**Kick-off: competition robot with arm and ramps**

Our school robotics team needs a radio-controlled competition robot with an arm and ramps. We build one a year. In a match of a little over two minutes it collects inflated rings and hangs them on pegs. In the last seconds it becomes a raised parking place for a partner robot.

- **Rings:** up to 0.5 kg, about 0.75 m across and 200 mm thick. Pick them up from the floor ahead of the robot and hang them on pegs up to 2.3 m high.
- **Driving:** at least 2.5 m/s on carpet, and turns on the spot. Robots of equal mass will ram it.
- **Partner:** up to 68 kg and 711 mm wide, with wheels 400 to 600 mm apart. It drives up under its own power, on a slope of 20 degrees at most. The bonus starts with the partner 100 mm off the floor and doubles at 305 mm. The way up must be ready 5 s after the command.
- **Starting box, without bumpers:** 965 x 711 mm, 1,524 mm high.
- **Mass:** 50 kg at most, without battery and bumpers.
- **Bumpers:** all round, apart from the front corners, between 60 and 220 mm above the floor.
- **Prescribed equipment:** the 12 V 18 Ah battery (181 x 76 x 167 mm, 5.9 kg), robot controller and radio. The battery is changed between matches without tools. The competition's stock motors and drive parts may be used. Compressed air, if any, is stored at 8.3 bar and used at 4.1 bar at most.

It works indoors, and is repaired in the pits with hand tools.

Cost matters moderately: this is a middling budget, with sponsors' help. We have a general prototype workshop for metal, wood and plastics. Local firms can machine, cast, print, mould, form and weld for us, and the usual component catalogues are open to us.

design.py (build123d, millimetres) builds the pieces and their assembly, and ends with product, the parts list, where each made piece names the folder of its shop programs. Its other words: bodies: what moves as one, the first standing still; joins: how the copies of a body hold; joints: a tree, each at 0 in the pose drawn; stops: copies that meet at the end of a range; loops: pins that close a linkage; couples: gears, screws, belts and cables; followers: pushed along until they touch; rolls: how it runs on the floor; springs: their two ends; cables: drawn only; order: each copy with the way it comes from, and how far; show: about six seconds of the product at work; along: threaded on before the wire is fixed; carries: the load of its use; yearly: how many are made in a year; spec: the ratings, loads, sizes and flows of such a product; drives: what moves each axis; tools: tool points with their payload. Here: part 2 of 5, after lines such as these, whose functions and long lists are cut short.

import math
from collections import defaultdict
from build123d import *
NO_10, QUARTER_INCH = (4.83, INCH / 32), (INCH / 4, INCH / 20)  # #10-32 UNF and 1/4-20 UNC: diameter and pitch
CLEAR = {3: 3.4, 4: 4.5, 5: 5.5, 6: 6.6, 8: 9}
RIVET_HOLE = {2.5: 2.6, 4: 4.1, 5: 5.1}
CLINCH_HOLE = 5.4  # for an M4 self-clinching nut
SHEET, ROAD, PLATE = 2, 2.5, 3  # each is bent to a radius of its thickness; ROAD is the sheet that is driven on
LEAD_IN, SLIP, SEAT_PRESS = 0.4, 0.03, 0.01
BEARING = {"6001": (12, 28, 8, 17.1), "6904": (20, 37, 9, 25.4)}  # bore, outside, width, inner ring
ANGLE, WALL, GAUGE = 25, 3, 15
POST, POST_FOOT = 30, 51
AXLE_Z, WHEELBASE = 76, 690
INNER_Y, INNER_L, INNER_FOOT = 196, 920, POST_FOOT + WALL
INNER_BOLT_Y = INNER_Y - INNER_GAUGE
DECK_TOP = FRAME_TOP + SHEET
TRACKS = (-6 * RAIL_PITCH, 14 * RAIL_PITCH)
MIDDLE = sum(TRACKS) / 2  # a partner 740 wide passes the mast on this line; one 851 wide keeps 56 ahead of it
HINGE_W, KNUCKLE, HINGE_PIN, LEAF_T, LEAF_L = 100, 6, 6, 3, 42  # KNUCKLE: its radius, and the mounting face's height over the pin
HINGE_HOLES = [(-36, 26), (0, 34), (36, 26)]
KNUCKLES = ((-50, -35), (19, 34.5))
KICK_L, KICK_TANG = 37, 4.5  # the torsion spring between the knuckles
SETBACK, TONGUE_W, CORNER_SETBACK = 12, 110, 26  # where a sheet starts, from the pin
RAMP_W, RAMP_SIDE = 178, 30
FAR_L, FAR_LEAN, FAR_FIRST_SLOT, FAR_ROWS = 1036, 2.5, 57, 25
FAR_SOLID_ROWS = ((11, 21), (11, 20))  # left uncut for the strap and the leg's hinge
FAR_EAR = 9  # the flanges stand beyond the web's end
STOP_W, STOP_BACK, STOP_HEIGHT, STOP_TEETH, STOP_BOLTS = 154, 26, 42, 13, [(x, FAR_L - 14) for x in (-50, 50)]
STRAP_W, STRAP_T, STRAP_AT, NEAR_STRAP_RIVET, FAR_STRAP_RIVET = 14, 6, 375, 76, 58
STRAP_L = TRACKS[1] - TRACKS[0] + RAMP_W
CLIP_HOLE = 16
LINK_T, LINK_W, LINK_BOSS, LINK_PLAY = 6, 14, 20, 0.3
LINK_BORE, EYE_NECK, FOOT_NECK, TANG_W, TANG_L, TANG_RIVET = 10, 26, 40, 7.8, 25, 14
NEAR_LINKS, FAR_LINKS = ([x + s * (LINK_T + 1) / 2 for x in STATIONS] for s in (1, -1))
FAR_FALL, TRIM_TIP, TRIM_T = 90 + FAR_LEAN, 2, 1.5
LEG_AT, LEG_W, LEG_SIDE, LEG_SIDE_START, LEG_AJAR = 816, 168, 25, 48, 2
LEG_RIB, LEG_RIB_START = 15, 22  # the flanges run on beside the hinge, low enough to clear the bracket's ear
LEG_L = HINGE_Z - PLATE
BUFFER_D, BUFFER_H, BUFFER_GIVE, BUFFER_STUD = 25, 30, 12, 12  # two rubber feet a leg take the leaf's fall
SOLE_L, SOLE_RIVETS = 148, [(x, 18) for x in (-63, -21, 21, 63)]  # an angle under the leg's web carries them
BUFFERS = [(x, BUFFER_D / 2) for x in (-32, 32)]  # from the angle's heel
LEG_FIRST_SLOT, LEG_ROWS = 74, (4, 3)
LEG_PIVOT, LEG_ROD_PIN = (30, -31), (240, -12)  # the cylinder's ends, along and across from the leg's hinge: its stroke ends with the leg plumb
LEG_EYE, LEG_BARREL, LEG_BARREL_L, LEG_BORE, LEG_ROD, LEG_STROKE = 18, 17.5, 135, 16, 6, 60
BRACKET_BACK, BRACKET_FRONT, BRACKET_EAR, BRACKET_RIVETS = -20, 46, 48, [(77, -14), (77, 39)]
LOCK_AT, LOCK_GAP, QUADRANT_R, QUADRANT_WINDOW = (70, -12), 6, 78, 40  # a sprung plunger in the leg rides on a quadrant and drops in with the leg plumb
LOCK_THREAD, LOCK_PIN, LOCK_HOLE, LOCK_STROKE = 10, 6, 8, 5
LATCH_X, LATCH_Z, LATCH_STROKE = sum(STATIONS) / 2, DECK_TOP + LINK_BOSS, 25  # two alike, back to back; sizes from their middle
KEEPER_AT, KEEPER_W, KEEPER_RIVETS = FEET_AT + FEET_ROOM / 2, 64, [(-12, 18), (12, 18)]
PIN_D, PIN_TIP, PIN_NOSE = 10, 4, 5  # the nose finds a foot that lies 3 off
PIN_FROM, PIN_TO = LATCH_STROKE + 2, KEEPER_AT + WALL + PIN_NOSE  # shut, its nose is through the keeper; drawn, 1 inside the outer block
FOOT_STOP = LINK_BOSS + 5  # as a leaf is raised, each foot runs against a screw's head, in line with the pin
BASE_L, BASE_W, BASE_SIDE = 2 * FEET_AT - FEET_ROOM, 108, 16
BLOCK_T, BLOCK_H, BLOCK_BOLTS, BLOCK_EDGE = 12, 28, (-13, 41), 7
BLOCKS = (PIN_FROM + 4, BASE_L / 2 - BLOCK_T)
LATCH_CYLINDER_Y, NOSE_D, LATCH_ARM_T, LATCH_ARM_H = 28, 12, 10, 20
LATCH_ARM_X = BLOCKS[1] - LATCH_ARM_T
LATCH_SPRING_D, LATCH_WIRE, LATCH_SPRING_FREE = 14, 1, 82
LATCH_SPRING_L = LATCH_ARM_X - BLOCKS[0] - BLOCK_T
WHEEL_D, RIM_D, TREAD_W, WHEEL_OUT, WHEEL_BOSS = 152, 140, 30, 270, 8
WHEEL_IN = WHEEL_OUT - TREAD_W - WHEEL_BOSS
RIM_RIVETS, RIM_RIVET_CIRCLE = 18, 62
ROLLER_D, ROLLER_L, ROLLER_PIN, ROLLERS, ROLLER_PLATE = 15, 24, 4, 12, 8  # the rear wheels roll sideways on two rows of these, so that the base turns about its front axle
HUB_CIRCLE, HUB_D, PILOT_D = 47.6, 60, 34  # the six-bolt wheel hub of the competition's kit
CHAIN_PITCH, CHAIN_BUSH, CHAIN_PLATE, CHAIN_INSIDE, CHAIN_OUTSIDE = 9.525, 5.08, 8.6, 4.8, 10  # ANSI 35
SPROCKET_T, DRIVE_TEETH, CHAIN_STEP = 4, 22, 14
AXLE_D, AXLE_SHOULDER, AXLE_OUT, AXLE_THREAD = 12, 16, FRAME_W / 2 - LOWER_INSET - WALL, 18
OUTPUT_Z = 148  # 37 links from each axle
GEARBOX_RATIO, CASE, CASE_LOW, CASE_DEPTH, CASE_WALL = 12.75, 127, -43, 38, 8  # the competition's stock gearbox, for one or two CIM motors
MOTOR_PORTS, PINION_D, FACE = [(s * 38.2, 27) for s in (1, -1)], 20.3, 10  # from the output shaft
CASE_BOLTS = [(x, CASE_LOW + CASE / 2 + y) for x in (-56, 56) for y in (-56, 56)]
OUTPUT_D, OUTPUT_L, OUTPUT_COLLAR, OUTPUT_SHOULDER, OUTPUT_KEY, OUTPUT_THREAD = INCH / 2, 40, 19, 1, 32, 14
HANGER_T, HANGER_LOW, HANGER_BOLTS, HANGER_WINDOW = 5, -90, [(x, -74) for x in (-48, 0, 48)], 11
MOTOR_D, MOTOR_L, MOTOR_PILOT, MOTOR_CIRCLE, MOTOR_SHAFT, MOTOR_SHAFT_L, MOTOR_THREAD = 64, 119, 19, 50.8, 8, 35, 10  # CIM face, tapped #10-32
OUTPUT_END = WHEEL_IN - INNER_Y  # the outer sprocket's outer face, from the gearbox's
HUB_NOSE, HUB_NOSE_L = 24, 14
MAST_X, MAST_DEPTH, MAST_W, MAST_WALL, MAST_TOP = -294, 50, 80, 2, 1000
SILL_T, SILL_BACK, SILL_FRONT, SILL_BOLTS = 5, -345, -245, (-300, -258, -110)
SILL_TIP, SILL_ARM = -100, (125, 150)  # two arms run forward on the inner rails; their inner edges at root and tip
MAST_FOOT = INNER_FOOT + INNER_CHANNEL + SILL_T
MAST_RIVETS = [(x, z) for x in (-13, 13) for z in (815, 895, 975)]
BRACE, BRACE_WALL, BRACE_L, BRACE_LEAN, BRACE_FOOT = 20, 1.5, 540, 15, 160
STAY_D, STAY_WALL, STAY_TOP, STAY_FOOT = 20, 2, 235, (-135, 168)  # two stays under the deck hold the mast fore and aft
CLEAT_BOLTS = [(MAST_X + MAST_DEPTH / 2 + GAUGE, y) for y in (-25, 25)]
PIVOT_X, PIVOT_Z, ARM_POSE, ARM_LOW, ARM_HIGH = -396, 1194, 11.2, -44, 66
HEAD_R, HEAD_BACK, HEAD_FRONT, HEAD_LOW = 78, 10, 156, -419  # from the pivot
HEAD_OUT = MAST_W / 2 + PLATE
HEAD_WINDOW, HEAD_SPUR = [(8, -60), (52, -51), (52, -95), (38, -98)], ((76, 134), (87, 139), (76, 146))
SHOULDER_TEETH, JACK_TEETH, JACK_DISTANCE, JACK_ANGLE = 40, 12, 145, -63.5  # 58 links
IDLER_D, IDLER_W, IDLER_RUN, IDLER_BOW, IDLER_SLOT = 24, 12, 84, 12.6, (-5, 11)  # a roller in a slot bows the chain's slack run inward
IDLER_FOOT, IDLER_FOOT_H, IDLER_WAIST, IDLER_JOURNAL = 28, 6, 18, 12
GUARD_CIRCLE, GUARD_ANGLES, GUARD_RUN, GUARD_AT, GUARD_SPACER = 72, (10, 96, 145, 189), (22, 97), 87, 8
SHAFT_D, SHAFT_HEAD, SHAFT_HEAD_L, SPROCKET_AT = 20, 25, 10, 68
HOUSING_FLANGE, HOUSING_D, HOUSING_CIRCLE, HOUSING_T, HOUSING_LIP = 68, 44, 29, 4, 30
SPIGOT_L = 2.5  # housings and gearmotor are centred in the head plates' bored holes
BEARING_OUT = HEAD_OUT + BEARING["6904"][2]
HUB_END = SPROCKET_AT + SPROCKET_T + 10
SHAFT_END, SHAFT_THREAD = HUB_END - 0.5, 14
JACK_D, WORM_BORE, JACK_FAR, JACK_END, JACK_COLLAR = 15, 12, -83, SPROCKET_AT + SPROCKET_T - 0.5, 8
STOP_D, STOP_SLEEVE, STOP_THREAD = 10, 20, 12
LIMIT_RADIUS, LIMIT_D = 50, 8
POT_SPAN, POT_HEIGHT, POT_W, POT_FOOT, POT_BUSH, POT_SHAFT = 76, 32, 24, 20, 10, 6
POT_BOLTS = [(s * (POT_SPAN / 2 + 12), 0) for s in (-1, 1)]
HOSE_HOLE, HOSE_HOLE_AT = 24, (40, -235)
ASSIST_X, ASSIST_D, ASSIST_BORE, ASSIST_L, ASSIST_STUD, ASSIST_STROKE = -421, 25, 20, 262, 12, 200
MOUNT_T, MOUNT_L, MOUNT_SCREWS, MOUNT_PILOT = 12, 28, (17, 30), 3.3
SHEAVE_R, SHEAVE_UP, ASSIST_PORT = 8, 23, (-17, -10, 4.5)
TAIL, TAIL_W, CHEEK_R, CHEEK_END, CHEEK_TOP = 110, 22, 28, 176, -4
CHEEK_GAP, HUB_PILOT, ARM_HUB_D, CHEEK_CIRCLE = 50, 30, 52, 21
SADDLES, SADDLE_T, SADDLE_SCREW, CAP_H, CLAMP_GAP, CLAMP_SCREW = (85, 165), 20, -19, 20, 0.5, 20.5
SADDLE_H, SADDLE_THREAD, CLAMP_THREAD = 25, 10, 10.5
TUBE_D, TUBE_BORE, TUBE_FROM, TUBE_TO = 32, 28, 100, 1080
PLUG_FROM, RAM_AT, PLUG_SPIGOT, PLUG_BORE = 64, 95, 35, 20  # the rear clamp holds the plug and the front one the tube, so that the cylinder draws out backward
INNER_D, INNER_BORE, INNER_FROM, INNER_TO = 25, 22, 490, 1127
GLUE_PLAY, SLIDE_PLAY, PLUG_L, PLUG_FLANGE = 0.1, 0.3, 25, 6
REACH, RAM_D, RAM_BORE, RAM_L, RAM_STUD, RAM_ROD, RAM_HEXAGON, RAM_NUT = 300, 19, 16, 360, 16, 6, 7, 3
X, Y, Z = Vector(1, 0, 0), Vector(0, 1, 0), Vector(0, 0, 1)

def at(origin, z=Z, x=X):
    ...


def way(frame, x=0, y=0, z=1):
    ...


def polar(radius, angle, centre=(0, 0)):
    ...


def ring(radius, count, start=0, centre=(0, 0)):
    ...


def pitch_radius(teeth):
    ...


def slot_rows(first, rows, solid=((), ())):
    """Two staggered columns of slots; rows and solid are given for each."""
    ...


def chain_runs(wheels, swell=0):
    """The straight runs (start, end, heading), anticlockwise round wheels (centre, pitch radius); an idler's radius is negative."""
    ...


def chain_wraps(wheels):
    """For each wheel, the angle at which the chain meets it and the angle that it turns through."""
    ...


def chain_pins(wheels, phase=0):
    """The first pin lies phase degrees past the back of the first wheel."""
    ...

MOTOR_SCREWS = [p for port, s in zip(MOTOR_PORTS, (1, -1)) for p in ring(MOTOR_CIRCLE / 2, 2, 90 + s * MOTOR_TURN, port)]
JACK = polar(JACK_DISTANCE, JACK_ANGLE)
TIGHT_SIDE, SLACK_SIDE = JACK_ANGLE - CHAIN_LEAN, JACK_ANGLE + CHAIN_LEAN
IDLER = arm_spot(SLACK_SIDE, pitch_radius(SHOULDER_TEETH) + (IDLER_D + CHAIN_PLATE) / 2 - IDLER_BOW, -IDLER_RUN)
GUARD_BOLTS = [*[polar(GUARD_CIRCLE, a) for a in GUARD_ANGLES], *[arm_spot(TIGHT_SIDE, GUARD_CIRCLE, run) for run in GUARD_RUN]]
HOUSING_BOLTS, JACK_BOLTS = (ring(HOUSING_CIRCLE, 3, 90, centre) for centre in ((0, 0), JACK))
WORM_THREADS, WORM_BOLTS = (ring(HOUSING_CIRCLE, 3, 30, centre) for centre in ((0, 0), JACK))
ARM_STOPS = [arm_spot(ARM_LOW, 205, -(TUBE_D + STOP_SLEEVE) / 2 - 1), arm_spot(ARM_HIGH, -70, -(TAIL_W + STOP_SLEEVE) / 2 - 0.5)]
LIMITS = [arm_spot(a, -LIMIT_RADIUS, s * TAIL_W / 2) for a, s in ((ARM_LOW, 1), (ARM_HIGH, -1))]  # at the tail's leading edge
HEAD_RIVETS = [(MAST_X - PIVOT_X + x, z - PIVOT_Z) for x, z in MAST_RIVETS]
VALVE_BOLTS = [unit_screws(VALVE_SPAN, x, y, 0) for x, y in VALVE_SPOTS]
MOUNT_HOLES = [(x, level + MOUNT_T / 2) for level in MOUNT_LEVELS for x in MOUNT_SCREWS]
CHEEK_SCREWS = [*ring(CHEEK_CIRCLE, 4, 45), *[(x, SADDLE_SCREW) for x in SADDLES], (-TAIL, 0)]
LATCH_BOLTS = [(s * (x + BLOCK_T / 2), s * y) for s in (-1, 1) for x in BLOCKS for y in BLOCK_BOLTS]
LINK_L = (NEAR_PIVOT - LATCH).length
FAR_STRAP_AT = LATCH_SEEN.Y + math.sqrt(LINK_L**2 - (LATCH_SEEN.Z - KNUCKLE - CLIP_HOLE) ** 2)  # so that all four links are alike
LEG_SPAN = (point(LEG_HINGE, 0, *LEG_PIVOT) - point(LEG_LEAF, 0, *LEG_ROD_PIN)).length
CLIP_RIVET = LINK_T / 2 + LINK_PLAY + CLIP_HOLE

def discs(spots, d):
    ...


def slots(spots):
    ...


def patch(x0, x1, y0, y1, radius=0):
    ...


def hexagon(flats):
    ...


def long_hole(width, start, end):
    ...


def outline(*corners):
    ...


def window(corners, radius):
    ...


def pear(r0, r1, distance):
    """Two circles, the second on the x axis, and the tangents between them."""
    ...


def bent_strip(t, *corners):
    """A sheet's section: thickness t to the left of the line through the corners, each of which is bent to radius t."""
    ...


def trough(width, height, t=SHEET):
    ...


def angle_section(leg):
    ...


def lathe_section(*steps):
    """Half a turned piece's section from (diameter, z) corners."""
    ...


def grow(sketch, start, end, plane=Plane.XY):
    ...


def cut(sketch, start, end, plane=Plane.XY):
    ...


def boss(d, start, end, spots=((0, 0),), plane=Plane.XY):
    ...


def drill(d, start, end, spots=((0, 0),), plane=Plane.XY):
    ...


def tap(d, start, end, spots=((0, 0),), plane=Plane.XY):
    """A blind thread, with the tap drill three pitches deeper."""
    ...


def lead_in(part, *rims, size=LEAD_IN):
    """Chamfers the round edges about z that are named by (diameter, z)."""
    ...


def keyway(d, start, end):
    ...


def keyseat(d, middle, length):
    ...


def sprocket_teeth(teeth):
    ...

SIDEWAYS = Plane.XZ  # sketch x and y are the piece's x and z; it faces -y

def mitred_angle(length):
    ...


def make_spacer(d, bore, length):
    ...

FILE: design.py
LEG_HINGE_HOLES = [(x, LEG_AT + y) for x, y in HINGE_HOLES]
LEG_BRACKET_HOLES = [(-x, LEG_AT + y) for x, y in BRACKET_RIVETS]


def make_far_leaf():
    with BuildPart() as leaf:
        grow(trough(RAMP_W, RAMP_SIDE, ROAD), -SETBACK, -FAR_L - FAR_EAR, SIDEWAYS)
        cut(patch(-STOP_W / 2 - 1, STOP_W / 2 + 1, FAR_L, FAR_L + FAR_EAR), 0, ROAD)
        cut(slots(slot_rows(FAR_FIRST_SLOT, (FAR_ROWS, FAR_ROWS), FAR_SOLID_ROWS)), 0, ROAD)
        drill(RIVET_HOLE[4], 0, ROAD, [*HINGE_HOLES, *LEG_HINGE_HOLES, *LEG_BRACKET_HOLES, *[(s * FAR_STRAP_RIVET, FAR_STRAP_AT) for s in (-1, 1)]])
        drill(CLEAR[4], 0, ROAD, STOP_BOLTS)
    return leaf.part


def make_end_stop():
    """A toothed lip that keeps the partner's wheel on the platform."""
    lip = SHEET + SHEET
    with BuildPart() as stop:
        grow(bent_strip(SHEET, (-STOP_BACK, 0), (lip, 0), (lip, STOP_HEIGHT)), -STOP_W / 2, STOP_W / 2, Plane.YZ)
        drill(CLEAR[4], 0, SHEET, [(x, y - FAR_L) for x, y in STOP_BOLTS])
        drill(6, 0, -lip, [((k - STOP_TEETH // 2) * 11, STOP_HEIGHT) for k in range(STOP_TEETH)], SIDEWAYS)
    return stop.part


SOLE_AT, LEG_WEB = LEG_L - BUFFER_H, KNUCKLE - LEAF_T


def make_leg():
    """Its web stands on the sole; its flanges meet the floor before the buffers are crushed."""
    notch = SOLE_L / 2 - WALL + 1
    with BuildPart() as leg:
        grow(trough(LEG_W, LEG_SIDE), -LEG_RIB_START, BUFFER_GIVE - LEG_L, SIDEWAYS)
        cut(patch(0, LEG_SIDE_START, LEG_RIB, 2 * LEG_SIDE, SHEET), -LEG_W, LEG_W, Plane.YZ)
        grow(patch(-TONGUE_W / 2 - 20, TONGUE_W / 2 + 20, SETBACK, LEG_RIB_START), 0, SHEET)
        cut(patch(-notch, notch, SOLE_AT - WALL, LEG_L, 1), 0, SHEET)
        cut(slots(slot_rows(LEG_FIRST_SLOT, LEG_ROWS)), 0, SHEET)
        drill(RIVET_HOLE[4], 0, SHEET, HINGE_HOLES + [(x, SOLE_AT - up) for x, up in SOLE_RIVETS])
        drill(5.2, 0, LEG_W, [(LEG_ROD_PIN[0], LEG_WEB - LEG_ROD_PIN[1])], Plane.YZ)
        drill(LOCK_THREAD + 0.3, 0, -LEG_W, [(LOCK_AT[0], LEG_WEB - LOCK_AT[1])], Plane.YZ)
    return leg.part


def make_leg_sole():
    """Riveted behind the web, it holds the buffers close to the web's plane; the mitre clears the cylinder's eye."""
    with BuildPart() as sole:
        mitred_angle(SOLE_L)
        drill(CLEAR[6], 0, WALL, BUFFERS)
        drill(RIVET_HOLE[4], 0, -WALL, SOLE_RIVETS, SIDEWAYS)
    return sole.part


def make_leg_buffer():
    with BuildPart() as buffer:
        boss(BUFFER_D, 0, BUFFER_H)
        fillet(buffer.edges().sort_by(Axis.Z)[-1], 3)
        boss(6, -BUFFER_STUD, 0)
    return buffer.part


def make_leg_bracket():
    """Lies under the leg's hinge and its knuckles; one ear holds the cylinder's tail, the other is the lock's quadrant. z points away from the leaf."""
    ear, quadrant, root = SHEET - LEG_W / 2 - PLATE, LEG_W / 2 + LOCK_GAP + PLATE, 5 * PLATE
    pin, tail = (0, KNUCKLE + PLATE), LEG_PIVOT[0]
    with BuildPart() as bracket:
        grow(bent_strip(PLATE, (ear, BRACKET_EAR), (ear, 0), (quadrant, 0), (quadrant, root)), -BRACKET_BACK, -BRACKET_FRONT, SIDEWAYS)
        cut(patch(BRACKET_BACK, 2 * tail - BRACKET_FRONT, root, BRACKET_EAR), ear, ear + PLATE, Plane.YZ)
        fillet(bracket.edges().filter_by(Axis.X).group_by(Axis.Z)[-1], 10)
        grow(discs([pin], 2 * QUADRANT_R) & outline((-QUADRANT_R, root), (BRACKET_FRONT, root), (SETBACK + LOCK_HOLE, 2 * QUADRANT_R), (-QUADRANT_R, 2 * QUADRANT_R)), quadrant - PLATE, quadrant, Plane.YZ)
        fillet(bracket.edges().filter_by(Axis.X).sort_by(Axis.Y)[0], 4)
        drill(QUADRANT_WINDOW, 0, quadrant, [polar(QUADRANT_R / 2, 115, pin)], Plane.YZ)
        drill(LOCK_HOLE, 0, quadrant, [(-LOCK_AT[1], pin[1] + LOCK_AT[0])], Plane.YZ)
        for start, end in KNUCKLES:
            cut(patch(start - 0.5, end + 0.5, -SETBACK, KNUCKLE, 1), 0, PLATE)  # the moving knuckles turn in these
        drill(RIVET_HOLE[4], 0, PLATE, HINGE_HOLES + BRACKET_RIVETS)
        drill(5.2, 0, ear, [(tail, pin[1] - LEG_PIVOT[1])], Plane.YZ)
    return bracket.part


PLUNGER_TIP, PLUNGER_BACK, PLUNGER_ROOM = SHEET + LOCK_GAP, -16, (-13, -3)


def make_plunger_body():
    """z runs outward from the inside of the leg's flange."""
    with BuildPart() as body:
        boss(LOCK_THREAD, PLUNGER_BACK, PLUNGER_TIP - 0.5)
        grow(hexagon(12), -5, 0)
        drill(LOCK_PIN + 0.1, PLUNGER_BACK, PLUNGER_TIP)
        drill(LOCK_PIN + 2, *PLUNGER_ROOM)
    return body.part


def make_plunger_pin():
    knob = PLUNGER_BACK - LOCK_STROKE - 0.5
    with BuildPart() as pin:
        boss(LOCK_PIN, knob, PLUNGER_TIP)
        boss(LOCK_PIN + 1.8, PLUNGER_ROOM[0], PLUNGER_ROOM[1] - LOCK_STROKE)
        boss(21, knob - 10, knob)
        lead_in(pin, (LOCK_PIN, PLUNGER_TIP), (21, knob - 10), size=0.6)
    return pin.part


def strap_holes(rivet, links):
    return [x + s * rivet for x in TRACKS for s in (-1, 1)], [x + s * CLIP_RIVET for x in links for s in (-1, 1)]


def make_strap(rivet, links):
    with BuildPart() as strap:
        grow(patch(-STRAP_L / 2, STRAP_L / 2, -STRAP_W / 2, STRAP_W / 2), 0, STRAP_T)
        drill(RIVET_HOLE[4], 0, STRAP_T, [(x - MIDDLE, 0) for row in strap_holes(rivet, links) for x in row])
    return strap.part


def make_near_strap():
    return make_strap(NEAR_STRAP_RIVET, NEAR_LINKS)


def make_far_strap():
    return make_strap(FAR_STRAP_RIVET, FAR_LINKS)


def make_link_clip():
    with BuildPart() as clip:
        grow(angle_section(ANGLE), -STRAP_W / 2, STRAP_W / 2, Plane.YZ)
        drill(RIVET_HOLE[4], 0, WALL, [(0, CLIP_HOLE)])
        drill(6.2, 0, -WALL, [(0, CLIP_HOLE)], SIDEWAYS)
    return clip.part


def link_end(neck):
    """A flat shank, and a tang that is riveted into the link's tube."""
    grow(patch(-LINK_W / 2, LINK_W / 2, 0, neck), -LINK_T / 2, LINK_T / 2)
    grow(patch(-TANG_W / 2, TANG_W / 2, 0, neck + TANG_L, 1), -LINK_T / 2, LINK_T / 2)
    drill(RIVET_HOLE[2.5], -LINK_T, LINK_T, [(0, neck + TANG_RIVET)])


def make_link_eye():
    with BuildPart() as eye:
        link_end(EYE_NECK)
        boss(LINK_W + 4, -LINK_T / 2, LINK_T / 2)
        drill(6.3, -LINK_T, LINK_T)
    return eye.part


def make_link_foot():
    """Takes the latch pin; it is of acetal, so that it slides over the deck both ways without wedging."""
    with BuildPart() as foot:
        link_end(FOOT_NECK)
        boss(2 * LINK_BOSS, -LINK_T / 2, LINK_T / 2)
        drill(PIN_D + 0.4, -LINK_T, LINK_T)
    return foot.part


LINK_TUBE_L = LINK_L - EYE_NECK - FOOT_NECK
LINK_RIVETS = [(0, TANG_RIVET), (0, LINK_TUBE_L - TANG_RIVET)]


def make_link_tube():
    with BuildPart() as tube:
        boss(LINK_W, 0, -LINK_TUBE_L, plane=SIDEWAYS)
        drill(LINK_BORE, 0, -LINK_TUBE_L, plane=SIDEWAYS)
        drill(RIVET_HOLE[2.5], -LINK_W, LINK_W, LINK_RIVETS)
    return tube.part


def hinge_leaf():
    grow(patch(-HINGE_W / 2, HINGE_W / 2, SETBACK - 2, LEAF_L), KNUCKLE - LEAF_T, KNUCKLE)
    for start, end in KNUCKLES:
        boss(2 * KNUCKLE, start, end, plane=Plane.YZ)
        grow(patch(start, end, 0, SETBACK), KNUCKLE - LEAF_T, KNUCKLE)
    drill(RIVET_HOLE[4], 0, KNUCKLE, HINGE_HOLES)
    drill(2.1, KNUCKLES[1][0], KNUCKLES[1][0] + 6, [(KICK_TANG, 0)], Plane.YZ)


def make_hinge_fixed_leaf():
    with BuildPart() as leaf:
        hinge_leaf()
        boss(HINGE_PIN - 0.1, -HINGE_W / 2 - 2, HINGE_W / 2 + 2, plane=Plane.YZ)
    return leaf.part


def make_hinge_moving_leaf():
    with BuildPart() as leaf:
        hinge_leaf()
        drill(HINGE_PIN, -HINGE_W, HINGE_W, plane=Plane.YZ)
    return leaf.part


def kick_tangs(opening):
    return (KICK_L / 2, (KICK_TANG, 0)), (-KICK_L / 2, polar(KICK_TANG, opening))


def make_kick_spring(opening):
    with BuildPart() as spring:
        boss(2 * KICK_TANG + 2.4, -KICK_L / 2, KICK_L / 2, plane=Plane.YZ)
        drill(2 * KICK_TANG - 2.4, -KICK_L / 2, KICK_L / 2, plane=Plane.YZ)
        for x, spot in kick_tangs(opening):
            boss(2, x, x + math.copysign(6, x), [spot], Plane.YZ)
    return spring.part


def make_edge_trim():
    half = RAMP_W / 2 - 2 * ROAD
    with BuildPart() as trim:
        grow(patch(-6, TRIM_TIP, -TRIM_T, ROAD + TRIM_T, 1), -half, half, Plane.YZ)
        cut(patch(-6, 0, 0, ROAD), -half, half, Plane.YZ)
    return trim.part


LEG_PORT, LATCH_PORT = (13, 0, 24), (14, 0, -8)


def make_leg_barrel():
    with BuildPart() as barrel:
        grow(patch(-6, 6, -7, 12, 3), -LEG_EYE / 2, LEG_EYE / 2, Plane.YZ)
        boss(LEG_BARREL, 10, LEG_BARREL_L)
        boss(6, 0, LEG_PORT[0], [LEG_PORT[1:]], Plane.YZ)
        drill(LEG_BORE, LEG_BARREL_L - 20 - LEG_STROKE, LEG_BARREL_L - 10)
        drill(LEG_ROD + 0.1, LEG_BARREL_L - 10, LEG_BARREL_L)
        drill(5.1, -LEG_EYE, LEG_EYE, plane=Plane.YZ)
    return barrel.part


def make_leg_rod():
    with BuildPart() as rod:
        boss(LEG_BORE - 0.1, LEG_BARREL_L - 20, LEG_BARREL_L - 10)
        boss(LEG_ROD, LEG_BARREL_L - 10, LEG_SPAN - 8)
        grow(patch(-6, 6, LEG_SPAN - 12, LEG_SPAN + 7, 3), -LEG_EYE / 2, LEG_EYE / 2, Plane.YZ)
        drill(5.1, -LEG_EYE, LEG_EYE, [(0, LEG_SPAN)], Plane.YZ)
    return rod.part


# ================================================================ latch
def make_latch_base():
    with BuildPart() as base:
        grow(trough(BASE_W, BASE_SIDE), -BASE_L / 2, BASE_L / 2, Plane.YZ)
        drill(CLEAR[4], 0, SHEET, LATCH_BOLTS)
    return base.part


PIN_HEIGHT = LATCH_Z - DECK_TOP - SHEET
BLOCK_ENDS = (-FOOT_STOP - BLOCK_EDGE, BLOCK_BOLTS[1] + BLOCK_EDGE)
BLOCK_BORES = [(PIN_D + 0.2, 0), (NOSE_D + 0.2, LATCH_CYLINDER_Y), (6, -FOOT_STOP)]


def make_latch_block():
    with BuildPart() as block:
        grow(patch(0, BLOCK_T, *BLOCK_ENDS), 0, BLOCK_H)
        for d, y in BLOCK_BORES:
            drill(d, 0, BLOCK_T, [(y, PIN_HEIGHT)], Plane.YZ)
        drill(CLEAR[4], 0, BLOCK_H, [(BLOCK_T / 2, y) for y in BLOCK_BOLTS])
    return block.part


def make_latch_keeper():
    """Takes the pin's tip, so that no foot slips off it."""
    with BuildPart() as keeper:
        grow(angle_section(POST), -KEEPER_W / 2, KEEPER_W / 2, Plane.YZ)
        drill(PIN_D + 1.5, 0, -WALL, [(0, LINK_BOSS)], SIDEWAYS)
        drill(CLEAR[6], 0, -WALL, [(-FOOT_STOP, LINK_BOSS)], SIDEWAYS)
        drill(RIVET_HOLE[4], 0, WALL, KEEPER_RIVETS)
    return keeper.part


def make_latch_pin():
    with BuildPart() as pin:
        revolve(lathe_section((0, PIN_FROM), (PIN_D, PIN_FROM), (PIN_D, PIN_TO - PIN_NOSE), (PIN_TIP, PIN_TO), (0, PIN_TO)))
        lead_in(pin, (PIN_D, PIN_FROM), size=0.8)
    return pin.part


LATCH_ARM_ENDS = (-10, LATCH_CYLINDER_Y + 8)


def make_latch_arm():
    with BuildPart() as arm:
        grow(patch(0, LATCH_ARM_T, *LATCH_ARM_ENDS), -LATCH_ARM_H / 2, LATCH_ARM_H / 2)
        drill(PIN_D + 0.1, 0, LATCH_ARM_T, plane=Plane.YZ)
        drill(CLEAR[5], 0, LATCH_ARM_T, [(LATCH_CYLINDER_Y, 0)], Plane.YZ)
        drill(4, 0, LATCH_ARM_H, [(LATCH_ARM_T / 2, 0)])
    return arm.part


def make_latch_spring():
    with BuildPart() as spring:
        boss(LATCH_SPRING_D, 0, LATCH_SPRING_L)
        drill(LATCH_SPRING_D - 2 * LATCH_WIRE, 0, LATCH_SPRING_L)
    return spring.part


def make_latch_barrel():
    with BuildPart() as barrel:
        boss(16, -33 - LATCH_STROKE, 0)
        boss(NOSE_D, 0, 20)
        boss(6, 0, LATCH_PORT[0], [LATCH_PORT[1:]], Plane.YZ)
        drill(12, -24 - LATCH_STROKE, -14)
        drill(6.1, -14, 20)
    return barrel.part


def make_latch_piston():
    shoulder = LATCH_ARM_X - BLOCKS[0]
    with BuildPart() as piston:
        boss(11.9, -24, -14)
        boss(6, -14, shoulder)
        boss(5, shoulder, shoulder + 18)
    return piston.part


# ================================================================ drive: z runs outward along the shafts
GEARS_AT = CASE_WALL + 0.5 - CASE_DEPTH
GEARS_D = round(2 * math.hypot(*MOTOR_PORTS[0]) - PINION_D - 1)
OUTPUT_KEY_AT = (OUTPUT_SHOULDER + OUTPUT_L) / 2


def make_gearbox_case():
    with BuildPart() as case:
        grow(patch(-CASE / 2, CASE / 2, CASE_LOW, CASE_LOW + CASE, 3), -CASE_DEPTH, 0)
        drill(GEARS_D + 2, GEARS_AT - 0.5, GEARS_AT + FACE + 0.5)
        drill(PINION_D + 2, GEARS_AT - 0.5, GEARS_AT + FACE + 0.5, MOTOR_PORTS)
        drill(OUTPUT_D + 0.1, 2 - CASE_DEPTH, 0)
        drill(OUTPUT_COLLAR + 1, -2, 0)
        drill(MOTOR_PILOT + 0.1, -CASE_DEPTH, GEARS_AT, MOTOR_PORTS)
        drill(MOTOR_SHAFT + 1, GEARS_AT, -2, MOTOR_PORTS)
        drill(CLEAR[5], -CASE_DEPTH, 0, MOTOR_SCREWS + CASE_BOLTS)
    return case.part


def make_gearbox_pinion():
    with BuildPart() as pinion:
        boss(PINION_D, 0, FACE)
        drill(MOTOR_SHAFT + SLIP, 0, FACE)
        lead_in(pinion, (MOTOR_SHAFT + SLIP, 0))
        keyway(MOTOR_SHAFT, 0, FACE)
    return pinion.part


def make_gearbox_output():
    with BuildPart() as shaft:
        boss(OUTPUT_D, 2.1 - CASE_DEPTH, OUTPUT_L)
        lead_in(shaft, (OUTPUT_D, OUTPUT_L))
        boss(GEARS_D, GEARS_AT, GEARS_AT + FACE)
        boss(OUTPUT_COLLAR, -1.9, OUTPUT_SHOULDER)
        keyseat(OUTPUT_D, OUTPUT_KEY_AT, OUTPUT_KEY)
        drill(QUARTER_INCH[0], OUTPUT_L, OUTPUT_L - OUTPUT_THREAD)
    return shaft.part


def make_gearbox_plate():
    """Hangs the gearbox on the inner rail; the motor's screws are reached through its windows."""
    with BuildPart() as plate:
        grow(patch(-CASE / 2, CASE / 2, HANGER_LOW, CASE_LOW + CASE, 4), 0, HANGER_T)
        drill(HUB_NOSE + 4, 0, HANGER_T)
        drill(HANGER_WINDOW, 0, HANGER_T, MOTOR_SCREWS)
        drill(CLEAR[5], 0, HANGER_T, CASE_BOLTS + HANGER_BOLTS)
    return plate.part


def make_port_plug():
    """Keeps grease in and fingers out of the spare motor port."""
    with BuildPart() as plug:
        boss(MOTOR_PILOT + 4, -2, 0)
        boss(MOTOR_PILOT + 0.5, 0, CASE_WALL - 1)
        lead_in(plug, (MOTOR_PILOT + 0.5, CASE_WALL - 1), size=0.8)
    return plug.part


HUB_FLANGE, HUB_TOP, HUB_BORE = (OUTPUT_END - CHAIN_STEP, OUTPUT_END - SPROCKET_T), OUTPUT_L + 0.5, OUTPUT_D + 0.02


def make_output_hub():
    """Carries a plate sprocket on each side of its flange."""
    low, high = HUB_FLANGE
    with BuildPart() as hub:
        revolve(lathe_section((HUB_BORE, OUTPUT_SHOULDER), (HUB_NOSE, OUTPUT_SHOULDER), (HUB_NOSE, HUB_NOSE_L), (PILOT_D, HUB_NOSE_L), (PILOT_D, low), (HUB_D - 4, low), (HUB_D - 4, high), (PILOT_D, high), (PILOT_D, HUB_TOP), (HUB_BORE, HUB_TOP)))
        lead_in(hub, (PILOT_D, HUB_NOSE_L), (PILOT_D, HUB_TOP), (HUB_BORE, OUTPUT_SHOULDER))
        drill(5, low, high, ring(HUB_CIRCLE / 2, 6))
        keyway(OUTPUT_D, 0, HUB_TOP)
    return hub.part


def make_drive_sprocket():
    with BuildPart() as sprocket:
        grow(sprocket_teeth(DRIVE_TEETH), 0, SPROCKET_T)
        drill(PILOT_D + 0.3, 0, SPROCKET_T)
        drill(CLEAR[5], 0, SPROCKET_T, ring(HUB_CIRCLE / 2, 6))
    return sprocket.part


def make_sprocket_spacer():
    """Sets a rear wheel's sprocket over to the inner chain."""
    end, recess = CHAIN_STEP + SPROCKET_T, CHAIN_STEP - 0.5
    with BuildPart() as spacer:
        revolve(lathe_section((PILOT_D - 6, 0), (PILOT_D, 0), (PILOT_D, SPROCKET_T), (HUB_D - 4, SPROCKET_T), (HUB_D - 4, end), (PILOT_D + 0.1, end), (PILOT_D + 0.1, recess), (PILOT_D - 6, recess)))
        lead_in(spacer, (PILOT_D, 0), (PILOT_D + 0.1, end))
        drill(CLEAR[5], 0, end, ring(HUB_CIRCLE / 2, 6))
    return spacer.part


WHEEL_W, WHEEL_BEARING = WHEEL_OUT - WHEEL_IN, BEARING["6001"][2]


def wheel_hub():
    seat = BEARING["6001"][1] - SEAT_PRESS
    revolve(lathe_section((seat, -SPROCKET_T), (PILOT_D, -SPROCKET_T), (PILOT_D, 0), (HUB_D - 4, 0), (HUB_D - 4, WHEEL_W), (seat, WHEEL_W), (seat, WHEEL_W - WHEEL_BEARING), (seat - 4, WHEEL_W - WHEEL_BEARING), (seat - 4, WHEEL_BEARING - SPROCKET_T), (seat, WHEEL_BEARING - SPROCKET_T)))
    drill(5, 0, 16, ring(HUB_CIRCLE / 2, 6))


def make_wheel():
    with BuildPart() as wheel:
        wheel_hub()
        revolve(lathe_section((HUB_D - 4, WHEEL_W - 4), (RIM_D - 10, WHEEL_W - 4), (RIM_D - 10, WHEEL_BOSS), (RIM_D, WHEEL_BOSS), (RIM_D, WHEEL_W), (HUB_D - 4, WHEEL_W)))
        drill(24, WHEEL_BOSS, WHEEL_W, ring(43, 6, 30))
        boss(6, WHEEL_W, WHEEL_W + 1.2, ring(RIM_RIVET_CIRCLE, RIM_RIVETS))
    return wheel.part


def make_tread():
    with BuildPart() as tread:
        boss(WHEEL_D, WHEEL_BOSS, WHEEL_W)
        fillet(tread.edges().filter_by(GeomType.CIRCLE), 1.5)
        drill(RIM_D, WHEEL_BOSS, WHEEL_W)
    return tread.part


ROLLER_CIRCLE = (WHEEL_D - ROLLER_D) / 2
ROLLER_ROWS = [(WHEEL_W - ROLLER_D / 2, 0), (WHEEL_BOSS + ROLLER_D / 2, 180 / ROLLERS)]
ROLLER_SEATS = [Rot(0, 0, turn + k * 360 / ROLLERS) * at((ROLLER_CIRCLE, 0, z), Y) for z, turn in ROLLER_ROWS for k in range(ROLLERS)]


def make_omni_wheel():
    with BuildSketch() as star:
        Circle(ROLLER_CIRCLE + ROLLER_PIN)
        Circle((HUB_D - 4) / 2, mode=Mode.SUBTRACT)
        with PolarLocations(ROLLER_CIRCLE, ROLLERS):
            Rectangle(ROLLER_D + 1, ROLLER_L + 0.4, mode=Mode.SUBTRACT)
    with BuildPart() as wheel:
        wheel_hub()
        for z, turn in ROLLER_ROWS:
            grow(Rot(0, 0, turn) * star.sketch, z - ROLLER_PLATE / 2, z + ROLLER_PLATE / 2)
        drill(24, WHEEL_BOSS, WHEEL_W, ring(43, 6, 30))
        with Locations(*ROLLER_SEATS):
            Cylinder(ROLLER_PIN / 2, ROLLER_L + 4)
    return wheel.part


def make_omni_roller():
    """A barrel, curved to the wheel's own circle."""
    bore, half = ROLLER_PIN / 2 + 0.05, ROLLER_L / 2
    end = math.sqrt((WHEEL_D / 2) ** 2 - half**2) - ROLLER_CIRCLE
    with BuildPart() as roller:
        with BuildSketch(Plane.XZ):
            with BuildLine():
                Polyline((end, -half), (bore, -half), (bore, half), (end, half))
                ThreePointArc((end, half), (ROLLER_D / 2, 0), (end, -half))
            make_face()
        revolve()
    return roller.part


AXLE_L, AXLE_SEAT = AXLE_OUT - INNER_Y, WHEEL_OUT - INNER_Y


def make_axle():
    with BuildPart() as axle:
        revolve(lathe_section((0, 0), (AXLE_D, 0), (AXLE_D, AXLE_SEAT), (AXLE_SHOULDER, AXLE_SEAT), (AXLE_SHOULDER, AXLE_L), (0, AXLE_L)))
        lead_in(axle, (AXLE_D, 0), (AXLE_SHOULDER, AXLE_L))
        tap(8, 0, AXLE_THREAD)
        tap(8, AXLE_L, AXLE_L - AXLE_THREAD)
    return axle.part


def make_axle_spacer():
    return make_spacer(AXLE_SHOULDER, AXLE_D + 0.2, WHEEL_IN - SPROCKET_T - INNER_Y)


def make_bearing_spacer():
    return make_spacer(AXLE_SHOULDER, AXLE_D + 0.2, WHEEL_W + SPROCKET_T - 2 * WHEEL_BEARING)


def chain_band(wheels, swell):
    runs = list(chain_runs(wheels, swell))
    with BuildSketch() as sketch:
        with BuildLine():
            for (centre, r), (start, turn), before, after in zip(wheels, chain_wraps(wheels), runs[-1:] + runs, runs):
                ThreePointArc(before[1], polar(r + swell, start + turn / 2, centre), after[0])
                Line(*after[:2])
        make_face()
    return sketch.sketch


def make_chain(wheels, phase):
    band = chain_band(wheels, CHAIN_PLATE / 2) - chain_band(wheels, -CHAIN_PLATE / 2)
    with BuildPart() as chain:
        for s in (-1, 1):
            grow(band, s * CHAIN_INSIDE / 2, s * CHAIN_OUTSIDE / 2)
        boss(CHAIN_BUSH, -CHAIN_INSIDE / 2, CHAIN_INSIDE / 2, list(chain_pins(wheels, phase)))
    return chain.part


DRIVE_WHEELS = [((x, 0), pitch_radius(DRIVE_TEETH)) for x in (0, math.hypot(WHEELBASE / 2, OUTPUT_Z - AXLE_Z))]
CHAIN_SLOPE = math.degrees(math.atan2(OUTPUT_Z - AXLE_Z, WHEELBASE / 2))
MOTOR_KEY, MOTOR_KEY_AT = 8, CASE_DEPTH + GEARS_AT + FACE / 2
MOTOR_LEADS = [(0, -12), (0, 12)]


def make_drive_motor():
    with BuildPart() as motor:
        boss(MOTOR_D, 7 - MOTOR_L, 0)
        chamfer(motor.edges().filter_by(GeomType.CIRCLE), 1.5)
        boss(MOTOR_PILOT, 0, 2)
        boss(14, -MOTOR_L, 7 - MOTOR_L)
        boss(7, 3 - MOTOR_L, 7 - MOTOR_L, MOTOR_LEADS)
        drill(MOTOR_SHAFT + 0.1, -40, 2)
        drill(NO_10[0], 0, -MOTOR_THREAD, ring(MOTOR_CIRCLE / 2, 2, 90))
    return motor.part


def make_drive_rotor():
    with BuildPart() as rotor:
        boss(MOTOR_SHAFT, -39.9, MOTOR_SHAFT_L)
        keyseat(MOTOR_SHAFT, MOTOR_KEY_AT, MOTOR_KEY)
    return rotor.part


# ================================================================ mast and head
MAST_L = MAST_TOP - MAST_FOOT
MAST_HOLES = [(x, z - MAST_FOOT) for x, z in MAST_RIVETS]


def box_section(w, h, wall):
    return patch(-w / 2, w / 2, -h / 2, h / 2) - patch(wall - w / 2, w / 2 - wall, wall - h / 2, h / 2 - wall)


def make_mast():
    with BuildPart() as mast:
        grow(box_section(MAST_DEPTH, MAST_W, MAST_WALL), 0, MAST_L)
        drill(RIVET_HOLE[5], -MAST_W, MAST_W, MAST_HOLES, SIDEWAYS)
    return mast.part


SILL_HOLES = [(x, s * INNER_BOLT_Y) for x in SILL_BOLTS for s in (-1, 1)]


def make_sill():
    half = [(SILL_FRONT, SILL_ARM[0]), (SILL_TIP, SILL_ARM[1]), (SILL_TIP, INNER_Y), (SILL_BACK, INNER_Y)]
    with BuildPart() as sill:
        grow(window([*half, *[(x, -y) for x, y in half[::-1]]], 5), 0, SILL_T)
        cut(Pos(MAST_X, 0) * patch(-19, 19, -32, 32, 8), 0, SILL_T)  # the leads rise into the mast here
        drill(56, 0, SILL_T, [(MAST_X, s * 100) for s in (-1, 1)])
        drill(CLEAR[5], 0, SILL_T, SILL_HOLES)
    return sill.part


def make_brace():
    with BuildPart() as brace:
        grow(box_section(BRACE, BRACE, BRACE_WALL), -BRACE, BRACE_L)
        split(bisect_by=Plane(Rot(-BRACE_LEAN, 0, 0)))
    return brace.part


def stay_place(side):
    """The stay's frame, at its foot, and its length; side is the sign of y."""
    foot, top = Vector(STAY_FOOT[0], side * STAY_FOOT[1], MAST_FOOT), Vector(MAST_X, side * MAST_W / 2, STAY_TOP)
    return at(foot, top - foot, (top - foot).cross(Z)), (top - foot).length


def stay_cuts(side):
    """The faces of sill and mast, as the stay sees them."""
    place, length = stay_place(side)
    return Plane((0, 0, 0), z_dir=way(place.inverse())), Plane((0, 0, length), z_dir=way(place.inverse(), 0, side, 0))

def make_stay(side):
    length = stay_place(side)[1]
    with BuildPart() as stay:
        boss(STAY_D, -STAY_D, length + STAY_D)
        drill(STAY_D - 2 * STAY_WALL, -STAY_D, length + STAY_D)
        for face in stay_cuts(side):
            split(bisect_by=face)
    return stay.part


def make_left_stay():
    return make_stay(1)


def make_right_stay():
    return make_stay(-1)


def make_cleat():
    with BuildPart() as cleat:
        grow(angle_section(ANGLE), 5 - MAST_W / 2, MAST_W / 2 - 5, Plane.YZ)
        drill(CLEAR[5], 0, WALL, [(y, GAUGE) for _, y in CLEAT_BOLTS])
    return cleat.part


def teardrop():
    """Round the big sprocket and down the chain's tight side."""
    tip = GUARD_BOLTS[-1]
    return Rot(0, 0, math.degrees(math.atan2(tip[1], tip[0]))) * pear(HEAD_R, HEAD_R - GUARD_CIRCLE + 1, math.hypot(*tip))


HEAD_PILOTS, CLINCH_SPOTS = [(0, 0), JACK], [*GUARD_BOLTS, *POT_BOLTS, *HOUSING_BOLTS, *JACK_BOLTS]


def make_head_plate():
    with BuildPart() as plate:
        grow(teardrop(), 0, PLATE)
        grow(outline((0, HEAD_R), (HEAD_BACK + 1, -115), (HEAD_BACK + 1, HEAD_LOW), (HEAD_FRONT, HEAD_LOW), (HEAD_FRONT, -30), (65, HEAD_R)), 0, PLATE)
        grow(outline(*[polar(*corner) for corner in HEAD_SPUR]), 0, PLATE)
        cut(window(HEAD_WINDOW, 6), 0, PLATE)
        cut(long_hole(CLEAR[6], *[polar(-inward, SLACK_SIDE, IDLER) for inward in IDLER_SLOT]), 0, PLATE)
        drill(HOUSING_D, 0, PLATE, HEAD_PILOTS)
        drill(HOSE_HOLE, 0, PLATE, [HOSE_HOLE_AT])
        drill(CLINCH_HOLE, 0, PLATE, CLINCH_SPOTS)
        drill(CLEAR[4], 0, PLATE, MOUNT_HOLES)
        drill(CLEAR[5], 0, PLATE, ARM_STOPS + WORM_BOLTS)
        drill(CLEAR[3], 0, PLATE, VALVE_BOLTS[0] + VALVE_BOLTS[1])
        drill(LIMIT_D + 0.3, 0, PLATE, LIMITS)
        drill(RIVET_HOLE[5], 0, PLATE, HEAD_RIVETS)
    return plate.part


def make_chain_guard():
    with BuildPart() as guard:
        grow(teardrop(), 0, PLATE)
        grow(Rot(0, 0, JACK_ANGLE) * pear(HEAD_R - 1, 30, JACK_DISTANCE), 0, PLATE)
        drill(CLEAR[4], 0, PLATE, GUARD_BOLTS)
    return guard.part


def make_guard_spacer():
    return make_spacer(GUARD_SPACER, CLEAR[4], GUARD_AT - HEAD_OUT)


SPIGOT_D = HOUSING_D - SLIP


def make_bearing_housing():
    seat, width = BEARING["6904"][1] - SEAT_PRESS, BEARING["6904"][2]
    with BuildPart() as housing:
        revolve(lathe_section((HOUSING_LIP, -SPIGOT_L), (SPIGOT_D, -SPIGOT_L), (SPIGOT_D, 0), (HOUSING_FLANGE, 0), (HOUSING_FLANGE, HOUSING_T), (HOUSING_D, HOUSING_T), (HOUSING_D, width), (seat, width), (seat, 0), (HOUSING_LIP, 0)))
        lead_in(housing, (SPIGOT_D, -SPIGOT_L), (seat, width), (HOUSING_D, width))
        drill(CLEAR[4], 0, HOUSING_T, HOUSING_BOLTS)
    return housing.part


ARM_KEY, SPROCKET_KEY, SPROCKET_KEY_AT = 50, 28, (BEARING_OUT + SHAFT_END) / 2
JACK_KEY, JACK_KEY_AT, WORM_KEY, WORM_KEY_AT = 18, (BEARING_OUT + JACK_END) / 2, 32, JACK_FAR + 20
SHAFT_BACK, JACK_THREAD = -BEARING_OUT - SHAFT_HEAD_L, 12


def make_pivot_shaft():
    with BuildPart() as shaft:
        revolve(lathe_section((0, SHAFT_BACK), (SHAFT_HEAD, SHAFT_BACK), (SHAFT_HEAD, -BEARING_OUT), (SHAFT_D, -BEARING_OUT), (SHAFT_D, SHAFT_END), (0, SHAFT_END)))
        lead_in(shaft, (SHAFT_HEAD, SHAFT_BACK), (SHAFT_D, SHAFT_END))
        keyseat(SHAFT_D, 0, ARM_KEY)
        keyseat(SHAFT_D, SPROCKET_KEY_AT, SPROCKET_KEY)
        tap(6, SHAFT_END, SHAFT_END - SHAFT_THREAD)
        drill(POT_SHAFT + 0.1, SHAFT_BACK, -BEARING_OUT)
        drill(3, 0, SHAFT_HEAD, [(0, SHAFT_BACK + 4)], Plane.YZ)
    return shaft.part


def make_jackshaft():
    tail = WORM_BORE - SLIP
    with BuildPart() as shaft:
        revolve(lathe_section((0, JACK_FAR), (tail, JACK_FAR), (tail, HEAD_OUT - JACK_COLLAR), (SHAFT_HEAD, HEAD_OUT - JACK_COLLAR), (SHAFT_HEAD, HEAD_OUT), (SHAFT_D, HEAD_OUT), (SHAFT_D, BEARING_OUT - 0.5), (JACK_D, BEARING_OUT - 0.5), (JACK_D, JACK_END), (0, JACK_END)))
        lead_in(shaft, (tail, JACK_FAR), (JACK_D, JACK_END), (SHAFT_D, BEARING_OUT - 0.5))
        keyseat(WORM_BORE, WORM_KEY_AT, WORM_KEY)
        keyseat(JACK_D, JACK_KEY_AT, JACK_KEY)
        tap(5, JACK_END, JACK_END - JACK_THREAD)
        tap(4, JACK_FAR, JACK_FAR + JACK_THREAD)
    return shaft.part


IDLER_SEAT = SPROCKET_AT + (SPROCKET_T - IDLER_W) / 2 - HEAD_OUT
IDLER_TOP, IDLER_THREAD, IDLER_TOP_THREAD = IDLER_SEAT + IDLER_W + 0.3, 12, 11


def make_idler_post():
    journal = IDLER_JOURNAL - 0.1
    with BuildPart() as post:
        revolve(lathe_section((0, 0), (IDLER_FOOT, 0), (IDLER_FOOT, IDLER_FOOT_H), (IDLER_WAIST, IDLER_FOOT_H), (IDLER_WAIST, IDLER_SEAT), (journal, IDLER_SEAT), (journal, IDLER_TOP), (0, IDLER_TOP)))
        lead_in(post, (IDLER_FOOT, 0), (journal, IDLER_TOP))
        tap(6, 0, IDLER_THREAD)
        tap(4, IDLER_TOP, IDLER_TOP - IDLER_TOP_THREAD)
    return post.part


def make_idler_roller():
    return make_spacer(IDLER_D, IDLER_JOURNAL, IDLER_W)


ARM_HUB_END = CHEEK_GAP / 2 + PLATE


def make_pivot_spacer():
    return make_spacer(SHAFT_HEAD, SHAFT_D + 0.25, HEAD_OUT - ARM_HUB_END)


def make_sprocket_hub():
    with BuildPart() as hub:
        revolve(lathe_section((SHAFT_D, BEARING_OUT), (SHAFT_HEAD, BEARING_OUT), (SHAFT_HEAD, BEARING_OUT + 1.5), (PILOT_D, BEARING_OUT + 1.5), (PILOT_D, SPROCKET_AT - 8), (HUB_D, SPROCKET_AT - 8), (HUB_D, SPROCKET_AT), (PILOT_D, SPROCKET_AT), (PILOT_D, HUB_END), (SHAFT_D, HUB_END)))
        lead_in(hub, (PILOT_D, HUB_END), (SHAFT_D, BEARING_OUT))
        drill(5, 0, SPROCKET_AT, ring(HUB_CIRCLE / 2, 6))
        keyway(SHAFT_D, 0, HUB_END)
    return hub.part


def make_shoulder_sprocket():
    with BuildPart() as sprocket:
        grow(Rot(0, 0, JACK_ANGLE - ARM_POSE) * sprocket_teeth(SHOULDER_TEETH), 0, SPROCKET_T)
        drill(PILOT_D + 0.3, 0, SPROCKET_T)
        drill(CLEAR[5], 0, SPROCKET_T, ring(HUB_CIRCLE / 2, 6))
        for turn in (75, 195, 315):
            cut(Rot(0, 0, turn) * window([(29, 0), (47, -22), (47, 22)], 3), 0, SPROCKET_T)
    return sprocket.part


def make_jack_sprocket():
    with BuildPart() as sprocket:
        boss(SHAFT_HEAD, BEARING_OUT, SPROCKET_AT)
        grow(sprocket_teeth(JACK_TEETH), SPROCKET_AT, SPROCKET_AT + SPROCKET_T)
        drill(JACK_D, 0, SPROCKET_AT + SPROCKET_T)
        lead_in(sprocket, (JACK_D, BEARING_OUT))
        keyway(JACK_D, 0, SPROCKET_AT + SPROCKET_T)
    return sprocket.part


WORM_D, WORM_L, WORM_HUB, CAN_D, CAN_AT, CAN_END = 72, 42, 24, 56, (-24, 33), 150
CAN_LEADS = [(CAN_AT[0] + x, CAN_AT[1]) for x in (-12, 12)]


def make_worm_gearmotor():
    with BuildPart() as motor:
        boss(WORM_D, 0, WORM_L)
        boss(34, -22, 45, [CAN_AT], SIDEWAYS)
        boss(CAN_D, 45, CAN_END, [CAN_AT], SIDEWAYS)
        boss(7, CAN_END, CAN_END + 4, CAN_LEADS, SIDEWAYS)
        boss(SPIGOT_D, -SPIGOT_L, 0)
        lead_in(motor, (SPIGOT_D, -SPIGOT_L))
        drill(WORM_HUB + 0.1, 2, WORM_L - 2)
        drill(WORM_HUB - 4, -SPIGOT_L, 2 * WORM_L)
        drill(5, 0, 12, WORM_THREADS)
    return motor.part


def make_worm_output():
    with BuildPart() as hub:
        boss(WORM_HUB, 2.1, WORM_L - 2.1)
        drill(WORM_BORE, 0, WORM_L)
        keyway(WORM_BORE, 0, WORM_L)
    return hub.part


def make_standoff(length):
    with BuildPart() as standoff:
        boss(STOP_D, -length / 2, length / 2)
        lead_in(standoff, (STOP_D, -length / 2), (STOP_D, length / 2))
        for s in (-1, 1):
            tap(5, s * length / 2, s * (length / 2 - STOP_THREAD))
    return standoff.part


def make_stop_post():
    return make_standoff(MAST_W)


def make_cord_pin():
    return make_standoff(CHEEK_GAP)


def make_stop_sleeve():
    with BuildPart() as sleeve:
        boss(STOP_SLEEVE, -MAST_W / 2 + 1, MAST_W / 2 - 1)
        drill(STOP_D - 0.4, -MAST_W, MAST_W)
    return sleeve.part


def make_pot_bracket():
    a, b = POT_SPAN / 2, POT_SPAN / 2 + POT_FOOT
    with BuildPart() as bracket:
        grow(bent_strip(SHEET, (-b, 0), (SHEET - a, 0), (SHEET - a, POT_HEIGHT), (a - SHEET, POT_HEIGHT), (a - SHEET, 0), (b, 0)), -POT_W / 2, POT_W / 2, SIDEWAYS)
        drill(CLEAR[4], 0, SHEET, POT_BOLTS)
        drill(POT_BUSH + 0.3, 0, POT_HEIGHT + SHEET)
    return bracket.part


def make_potentiometer():
    with BuildPart() as pot:
        boss(22, 0, 13)
        boss(POT_BUSH, -9, 0)
        grow(patch(-7, 7, -18, -9), 6, 12)
        drill(POT_SHAFT + 0.1, -9, 6)
    return pot.part


def make_pot_shaft():
    with BuildPart() as shaft:
        boss(POT_SHAFT, BEARING_OUT + 1 - HEAD_OUT - POT_HEIGHT - SHEET, 5.9)
    return shaft.part


def make_grommet(t):
    with BuildPart() as grommet:
        boss(HOSE_HOLE + 2, -t - 2.5, 2.5)
        fillet(grommet.edges().filter_by(GeomType.CIRCLE), 0.8)
        cut(discs([(0, 0)], HOSE_HOLE + 8) - discs([(0, 0)], HOSE_HOLE), -t, 0)
        drill(HOSE_HOLE - 4, -t - 2.5, 2.5)
    return grommet.part


def make_limit_switch():
    with BuildPart() as switch:
        boss(LIMIT_D, ARM_HUB_END + 1.5 - HEAD_OUT, 22)
        grow(hexagon(13), 0, 4)
    return switch.part


MOUNT_BACK = HEAD_BACK + 1 + PIVOT_X - ASSIST_X
MOUNT_PILOTS = [(x + PIVOT_X - ASSIST_X, MOUNT_T / 2) for x in MOUNT_SCREWS]
MOUNT_PILOT_DEPTH = 16


def make_cylinder_mount(bore):
    with BuildPart() as mount:
        grow(patch(MOUNT_BACK, MOUNT_BACK + MOUNT_L, -MAST_W / 2, MAST_W / 2), 0, MOUNT_T)
        grow(patch(0, MOUNT_BACK, -bore / 2 - 6, bore / 2 + 6), 0, MOUNT_T)
        boss(bore + 12, 0, MOUNT_T)
        drill(bore, 0, MOUNT_T)
        for s in (-1, 1):
            drill(MOUNT_PILOT, s * MAST_W / 2, s * (MAST_W / 2 - MOUNT_PILOT_DEPTH), MOUNT_PILOTS, SIDEWAYS)
    return mount.part


def make_lower_mount():
    return make_cylinder_mount(ASSIST_STUD + 0.5)


def make_upper_mount():
    return make_cylinder_mount(ASSIST_D + 0.4)


PISTON_L = 16


def make_assist_barrel():
    with BuildPart() as barrel:
        boss(ASSIST_D, 0, ASSIST_L)
        boss(ASSIST_STUD, -MOUNT_T - 8, 0)
        drill(ASSIST_BORE, (ASSIST_L - ASSIST_STROKE - PISTON_L) / 2, (ASSIST_L + ASSIST_STROKE + PISTON_L) / 2)
        drill(3, -MOUNT_T - 8, ASSIST_L)
    return barrel.part


def make_assist_head():
    with BuildPart() as head:
        boss(ASSIST_D, 0, 9)
        x, y, z = ASSIST_PORT
        boss(8, 0, x - 4, [(0, z)], Plane.YZ)
        boss(7, 0, -y, [(x, z)], SIDEWAYS)
        for s in (-1, 1):
            grow(patch(-SHEAVE_R - 4, -SHEAVE_R + 5, 9, SHEAVE_UP), s * 3, s * 6, SIDEWAYS)
            boss(2 * SHEAVE_R + 2, s * 3, s * 6, [(-SHEAVE_R, SHEAVE_UP)], SIDEWAYS)
        boss(2 * SHEAVE_R - 2, -3, 3, [(-SHEAVE_R, SHEAVE_UP)], SIDEWAYS)
        drill(3, 0, 9)
    return head.part


def make_assist_piston():
    with BuildPart() as piston:
        boss(ASSIST_BORE - 0.1, -PISTON_L / 2, PISTON_L / 2)
    return piston.part


# ================================================================ arm
ARM_HUB_THREAD = 12


def make_arm_hub():
    with BuildPart() as hub:
        boss(HUB_PILOT, -ARM_HUB_END, ARM_HUB_END)
        boss(ARM_HUB_D, -CHEEK_GAP / 2, CHEEK_GAP / 2)
        drill(SHAFT_D, -ARM_HUB_END, ARM_HUB_END)
        lead_in(hub, (HUB_PILOT, -ARM_HUB_END), (HUB_PILOT, ARM_HUB_END), (SHAFT_D, -ARM_HUB_END))
        for s in (-1, 1):
            tap(5, s * CHEEK_GAP / 2, s * (CHEEK_GAP / 2 - ARM_HUB_THREAD), CHEEK_SCREWS[:4])
        keyway(SHAFT_D, -ARM_HUB_END, ARM_HUB_END)
    return hub.part


def make_cheek():
    with BuildPart() as cheek:
        boss(2 * CHEEK_R, 0, PLATE)
        grow(patch(-TAIL, 0, -TAIL_W / 2, TAIL_W / 2), 0, PLATE)
        boss(TAIL_W, 0, PLATE, [(-TAIL, 0)])
        grow(outline((0, CHEEK_R), (0, -CHEEK_R), (CHEEK_END, -CHEEK_R), (CHEEK_END, CHEEK_TOP), (TUBE_FROM, CHEEK_TOP)), 0, PLATE)
        drill(HUB_PILOT + 0.3, 0, PLATE)
        drill(CLEAR[5], 0, PLATE, CHEEK_SCREWS)
    return cheek.part


CLAMP_SCREWS = [(s * CLAMP_SCREW, 0) for s in (-1, 1)]


def make_saddle():
    """The tube's axis is y."""
    with BuildPart() as saddle:
        grow(patch(-CHEEK_GAP / 2, CHEEK_GAP / 2, -SADDLE_T / 2, SADDLE_T / 2), -CLAMP_GAP - SADDLE_H, -CLAMP_GAP)
        drill(TUBE_D, -SADDLE_T, SADDLE_T, plane=SIDEWAYS)
        tap(4, -CLAMP_GAP, -CLAMP_GAP - CLAMP_THREAD, CLAMP_SCREWS)
        for s in (-1, 1):
            tap(5, s * CHEEK_GAP / 2, s * (CHEEK_GAP / 2 - SADDLE_THREAD), [(0, SADDLE_SCREW)], Plane.YZ)
    return saddle.part


def make_saddle_cap():
    with BuildPart() as cap:
        grow(patch(-CHEEK_GAP / 2, CHEEK_GAP / 2, -SADDLE_T / 2, SADDLE_T / 2), CLAMP_GAP, CLAMP_GAP + CAP_H)
        drill(TUBE_D, -SADDLE_T, SADDLE_T, plane=SIDEWAYS)
        drill(CLEAR[4], 0, 2 * CAP_H, CLAMP_SCREWS)
    return cap.part


def make_tube(d, bore, length):
    with BuildPart() as tube:
        boss(d, 0, length)
        drill(bore, 0, length)
    return tube.part


def make_tube_plug():
    """The cylinder's stud is screwed into its head, and the tube slips over its spigot."""
    back, seat, spigot = PLUG_FROM - TUBE_FROM, RAM_AT - TUBE_FROM, TUBE_BORE - GLUE_PLAY
    with BuildPart() as plug:
        revolve(lathe_section((RAM_STUD, back), (TUBE_D, back), (TUBE_D, 0), (spigot, 0), (spigot, PLUG_SPIGOT), (PLUG_BORE, PLUG_SPIGOT), (PLUG_BORE, seat), (RAM_STUD, seat)))
        lead_in(plug, (TUBE_D, back), (spigot, PLUG_SPIGOT))
    return plug.part


SLIDE_THREAD = 14


def make_slide_plug():
    with BuildPart() as plug:
        revolve(lathe_section((0, -PLUG_L), (TUBE_BORE - SLIDE_PLAY, -PLUG_L), (TUBE_BORE - SLIDE_PLAY, 0), (INNER_BORE - GLUE_PLAY, 0), (INNER_BORE - GLUE_PLAY, PLUG_L), (0, PLUG_L)))
        lead_in(plug, (TUBE_BORE - SLIDE_PLAY, -PLUG_L), (INNER_BORE - GLUE_PLAY, PLUG_L), size=0.8)
        tap(6, -PLUG_L, SLIDE_THREAD - PLUG_L)
    return plug.part


def make_nose_bush():
    bore = INNER_D + SLIDE_PLAY
    with BuildPart() as bush:
        revolve(lathe_section((bore, -PLUG_L), (TUBE_BORE - GLUE_PLAY, -PLUG_L), (TUBE_BORE - GLUE_PLAY, 0), (TUBE_D + 2, 0), (TUBE_D + 2, PLUG_FLANGE), (bore, PLUG_FLANGE)))
        lead_in(bush, (TUBE_BORE - GLUE_PLAY, -PLUG_L), (TUBE_D + 2, PLUG_FLANGE))
    return bush.part
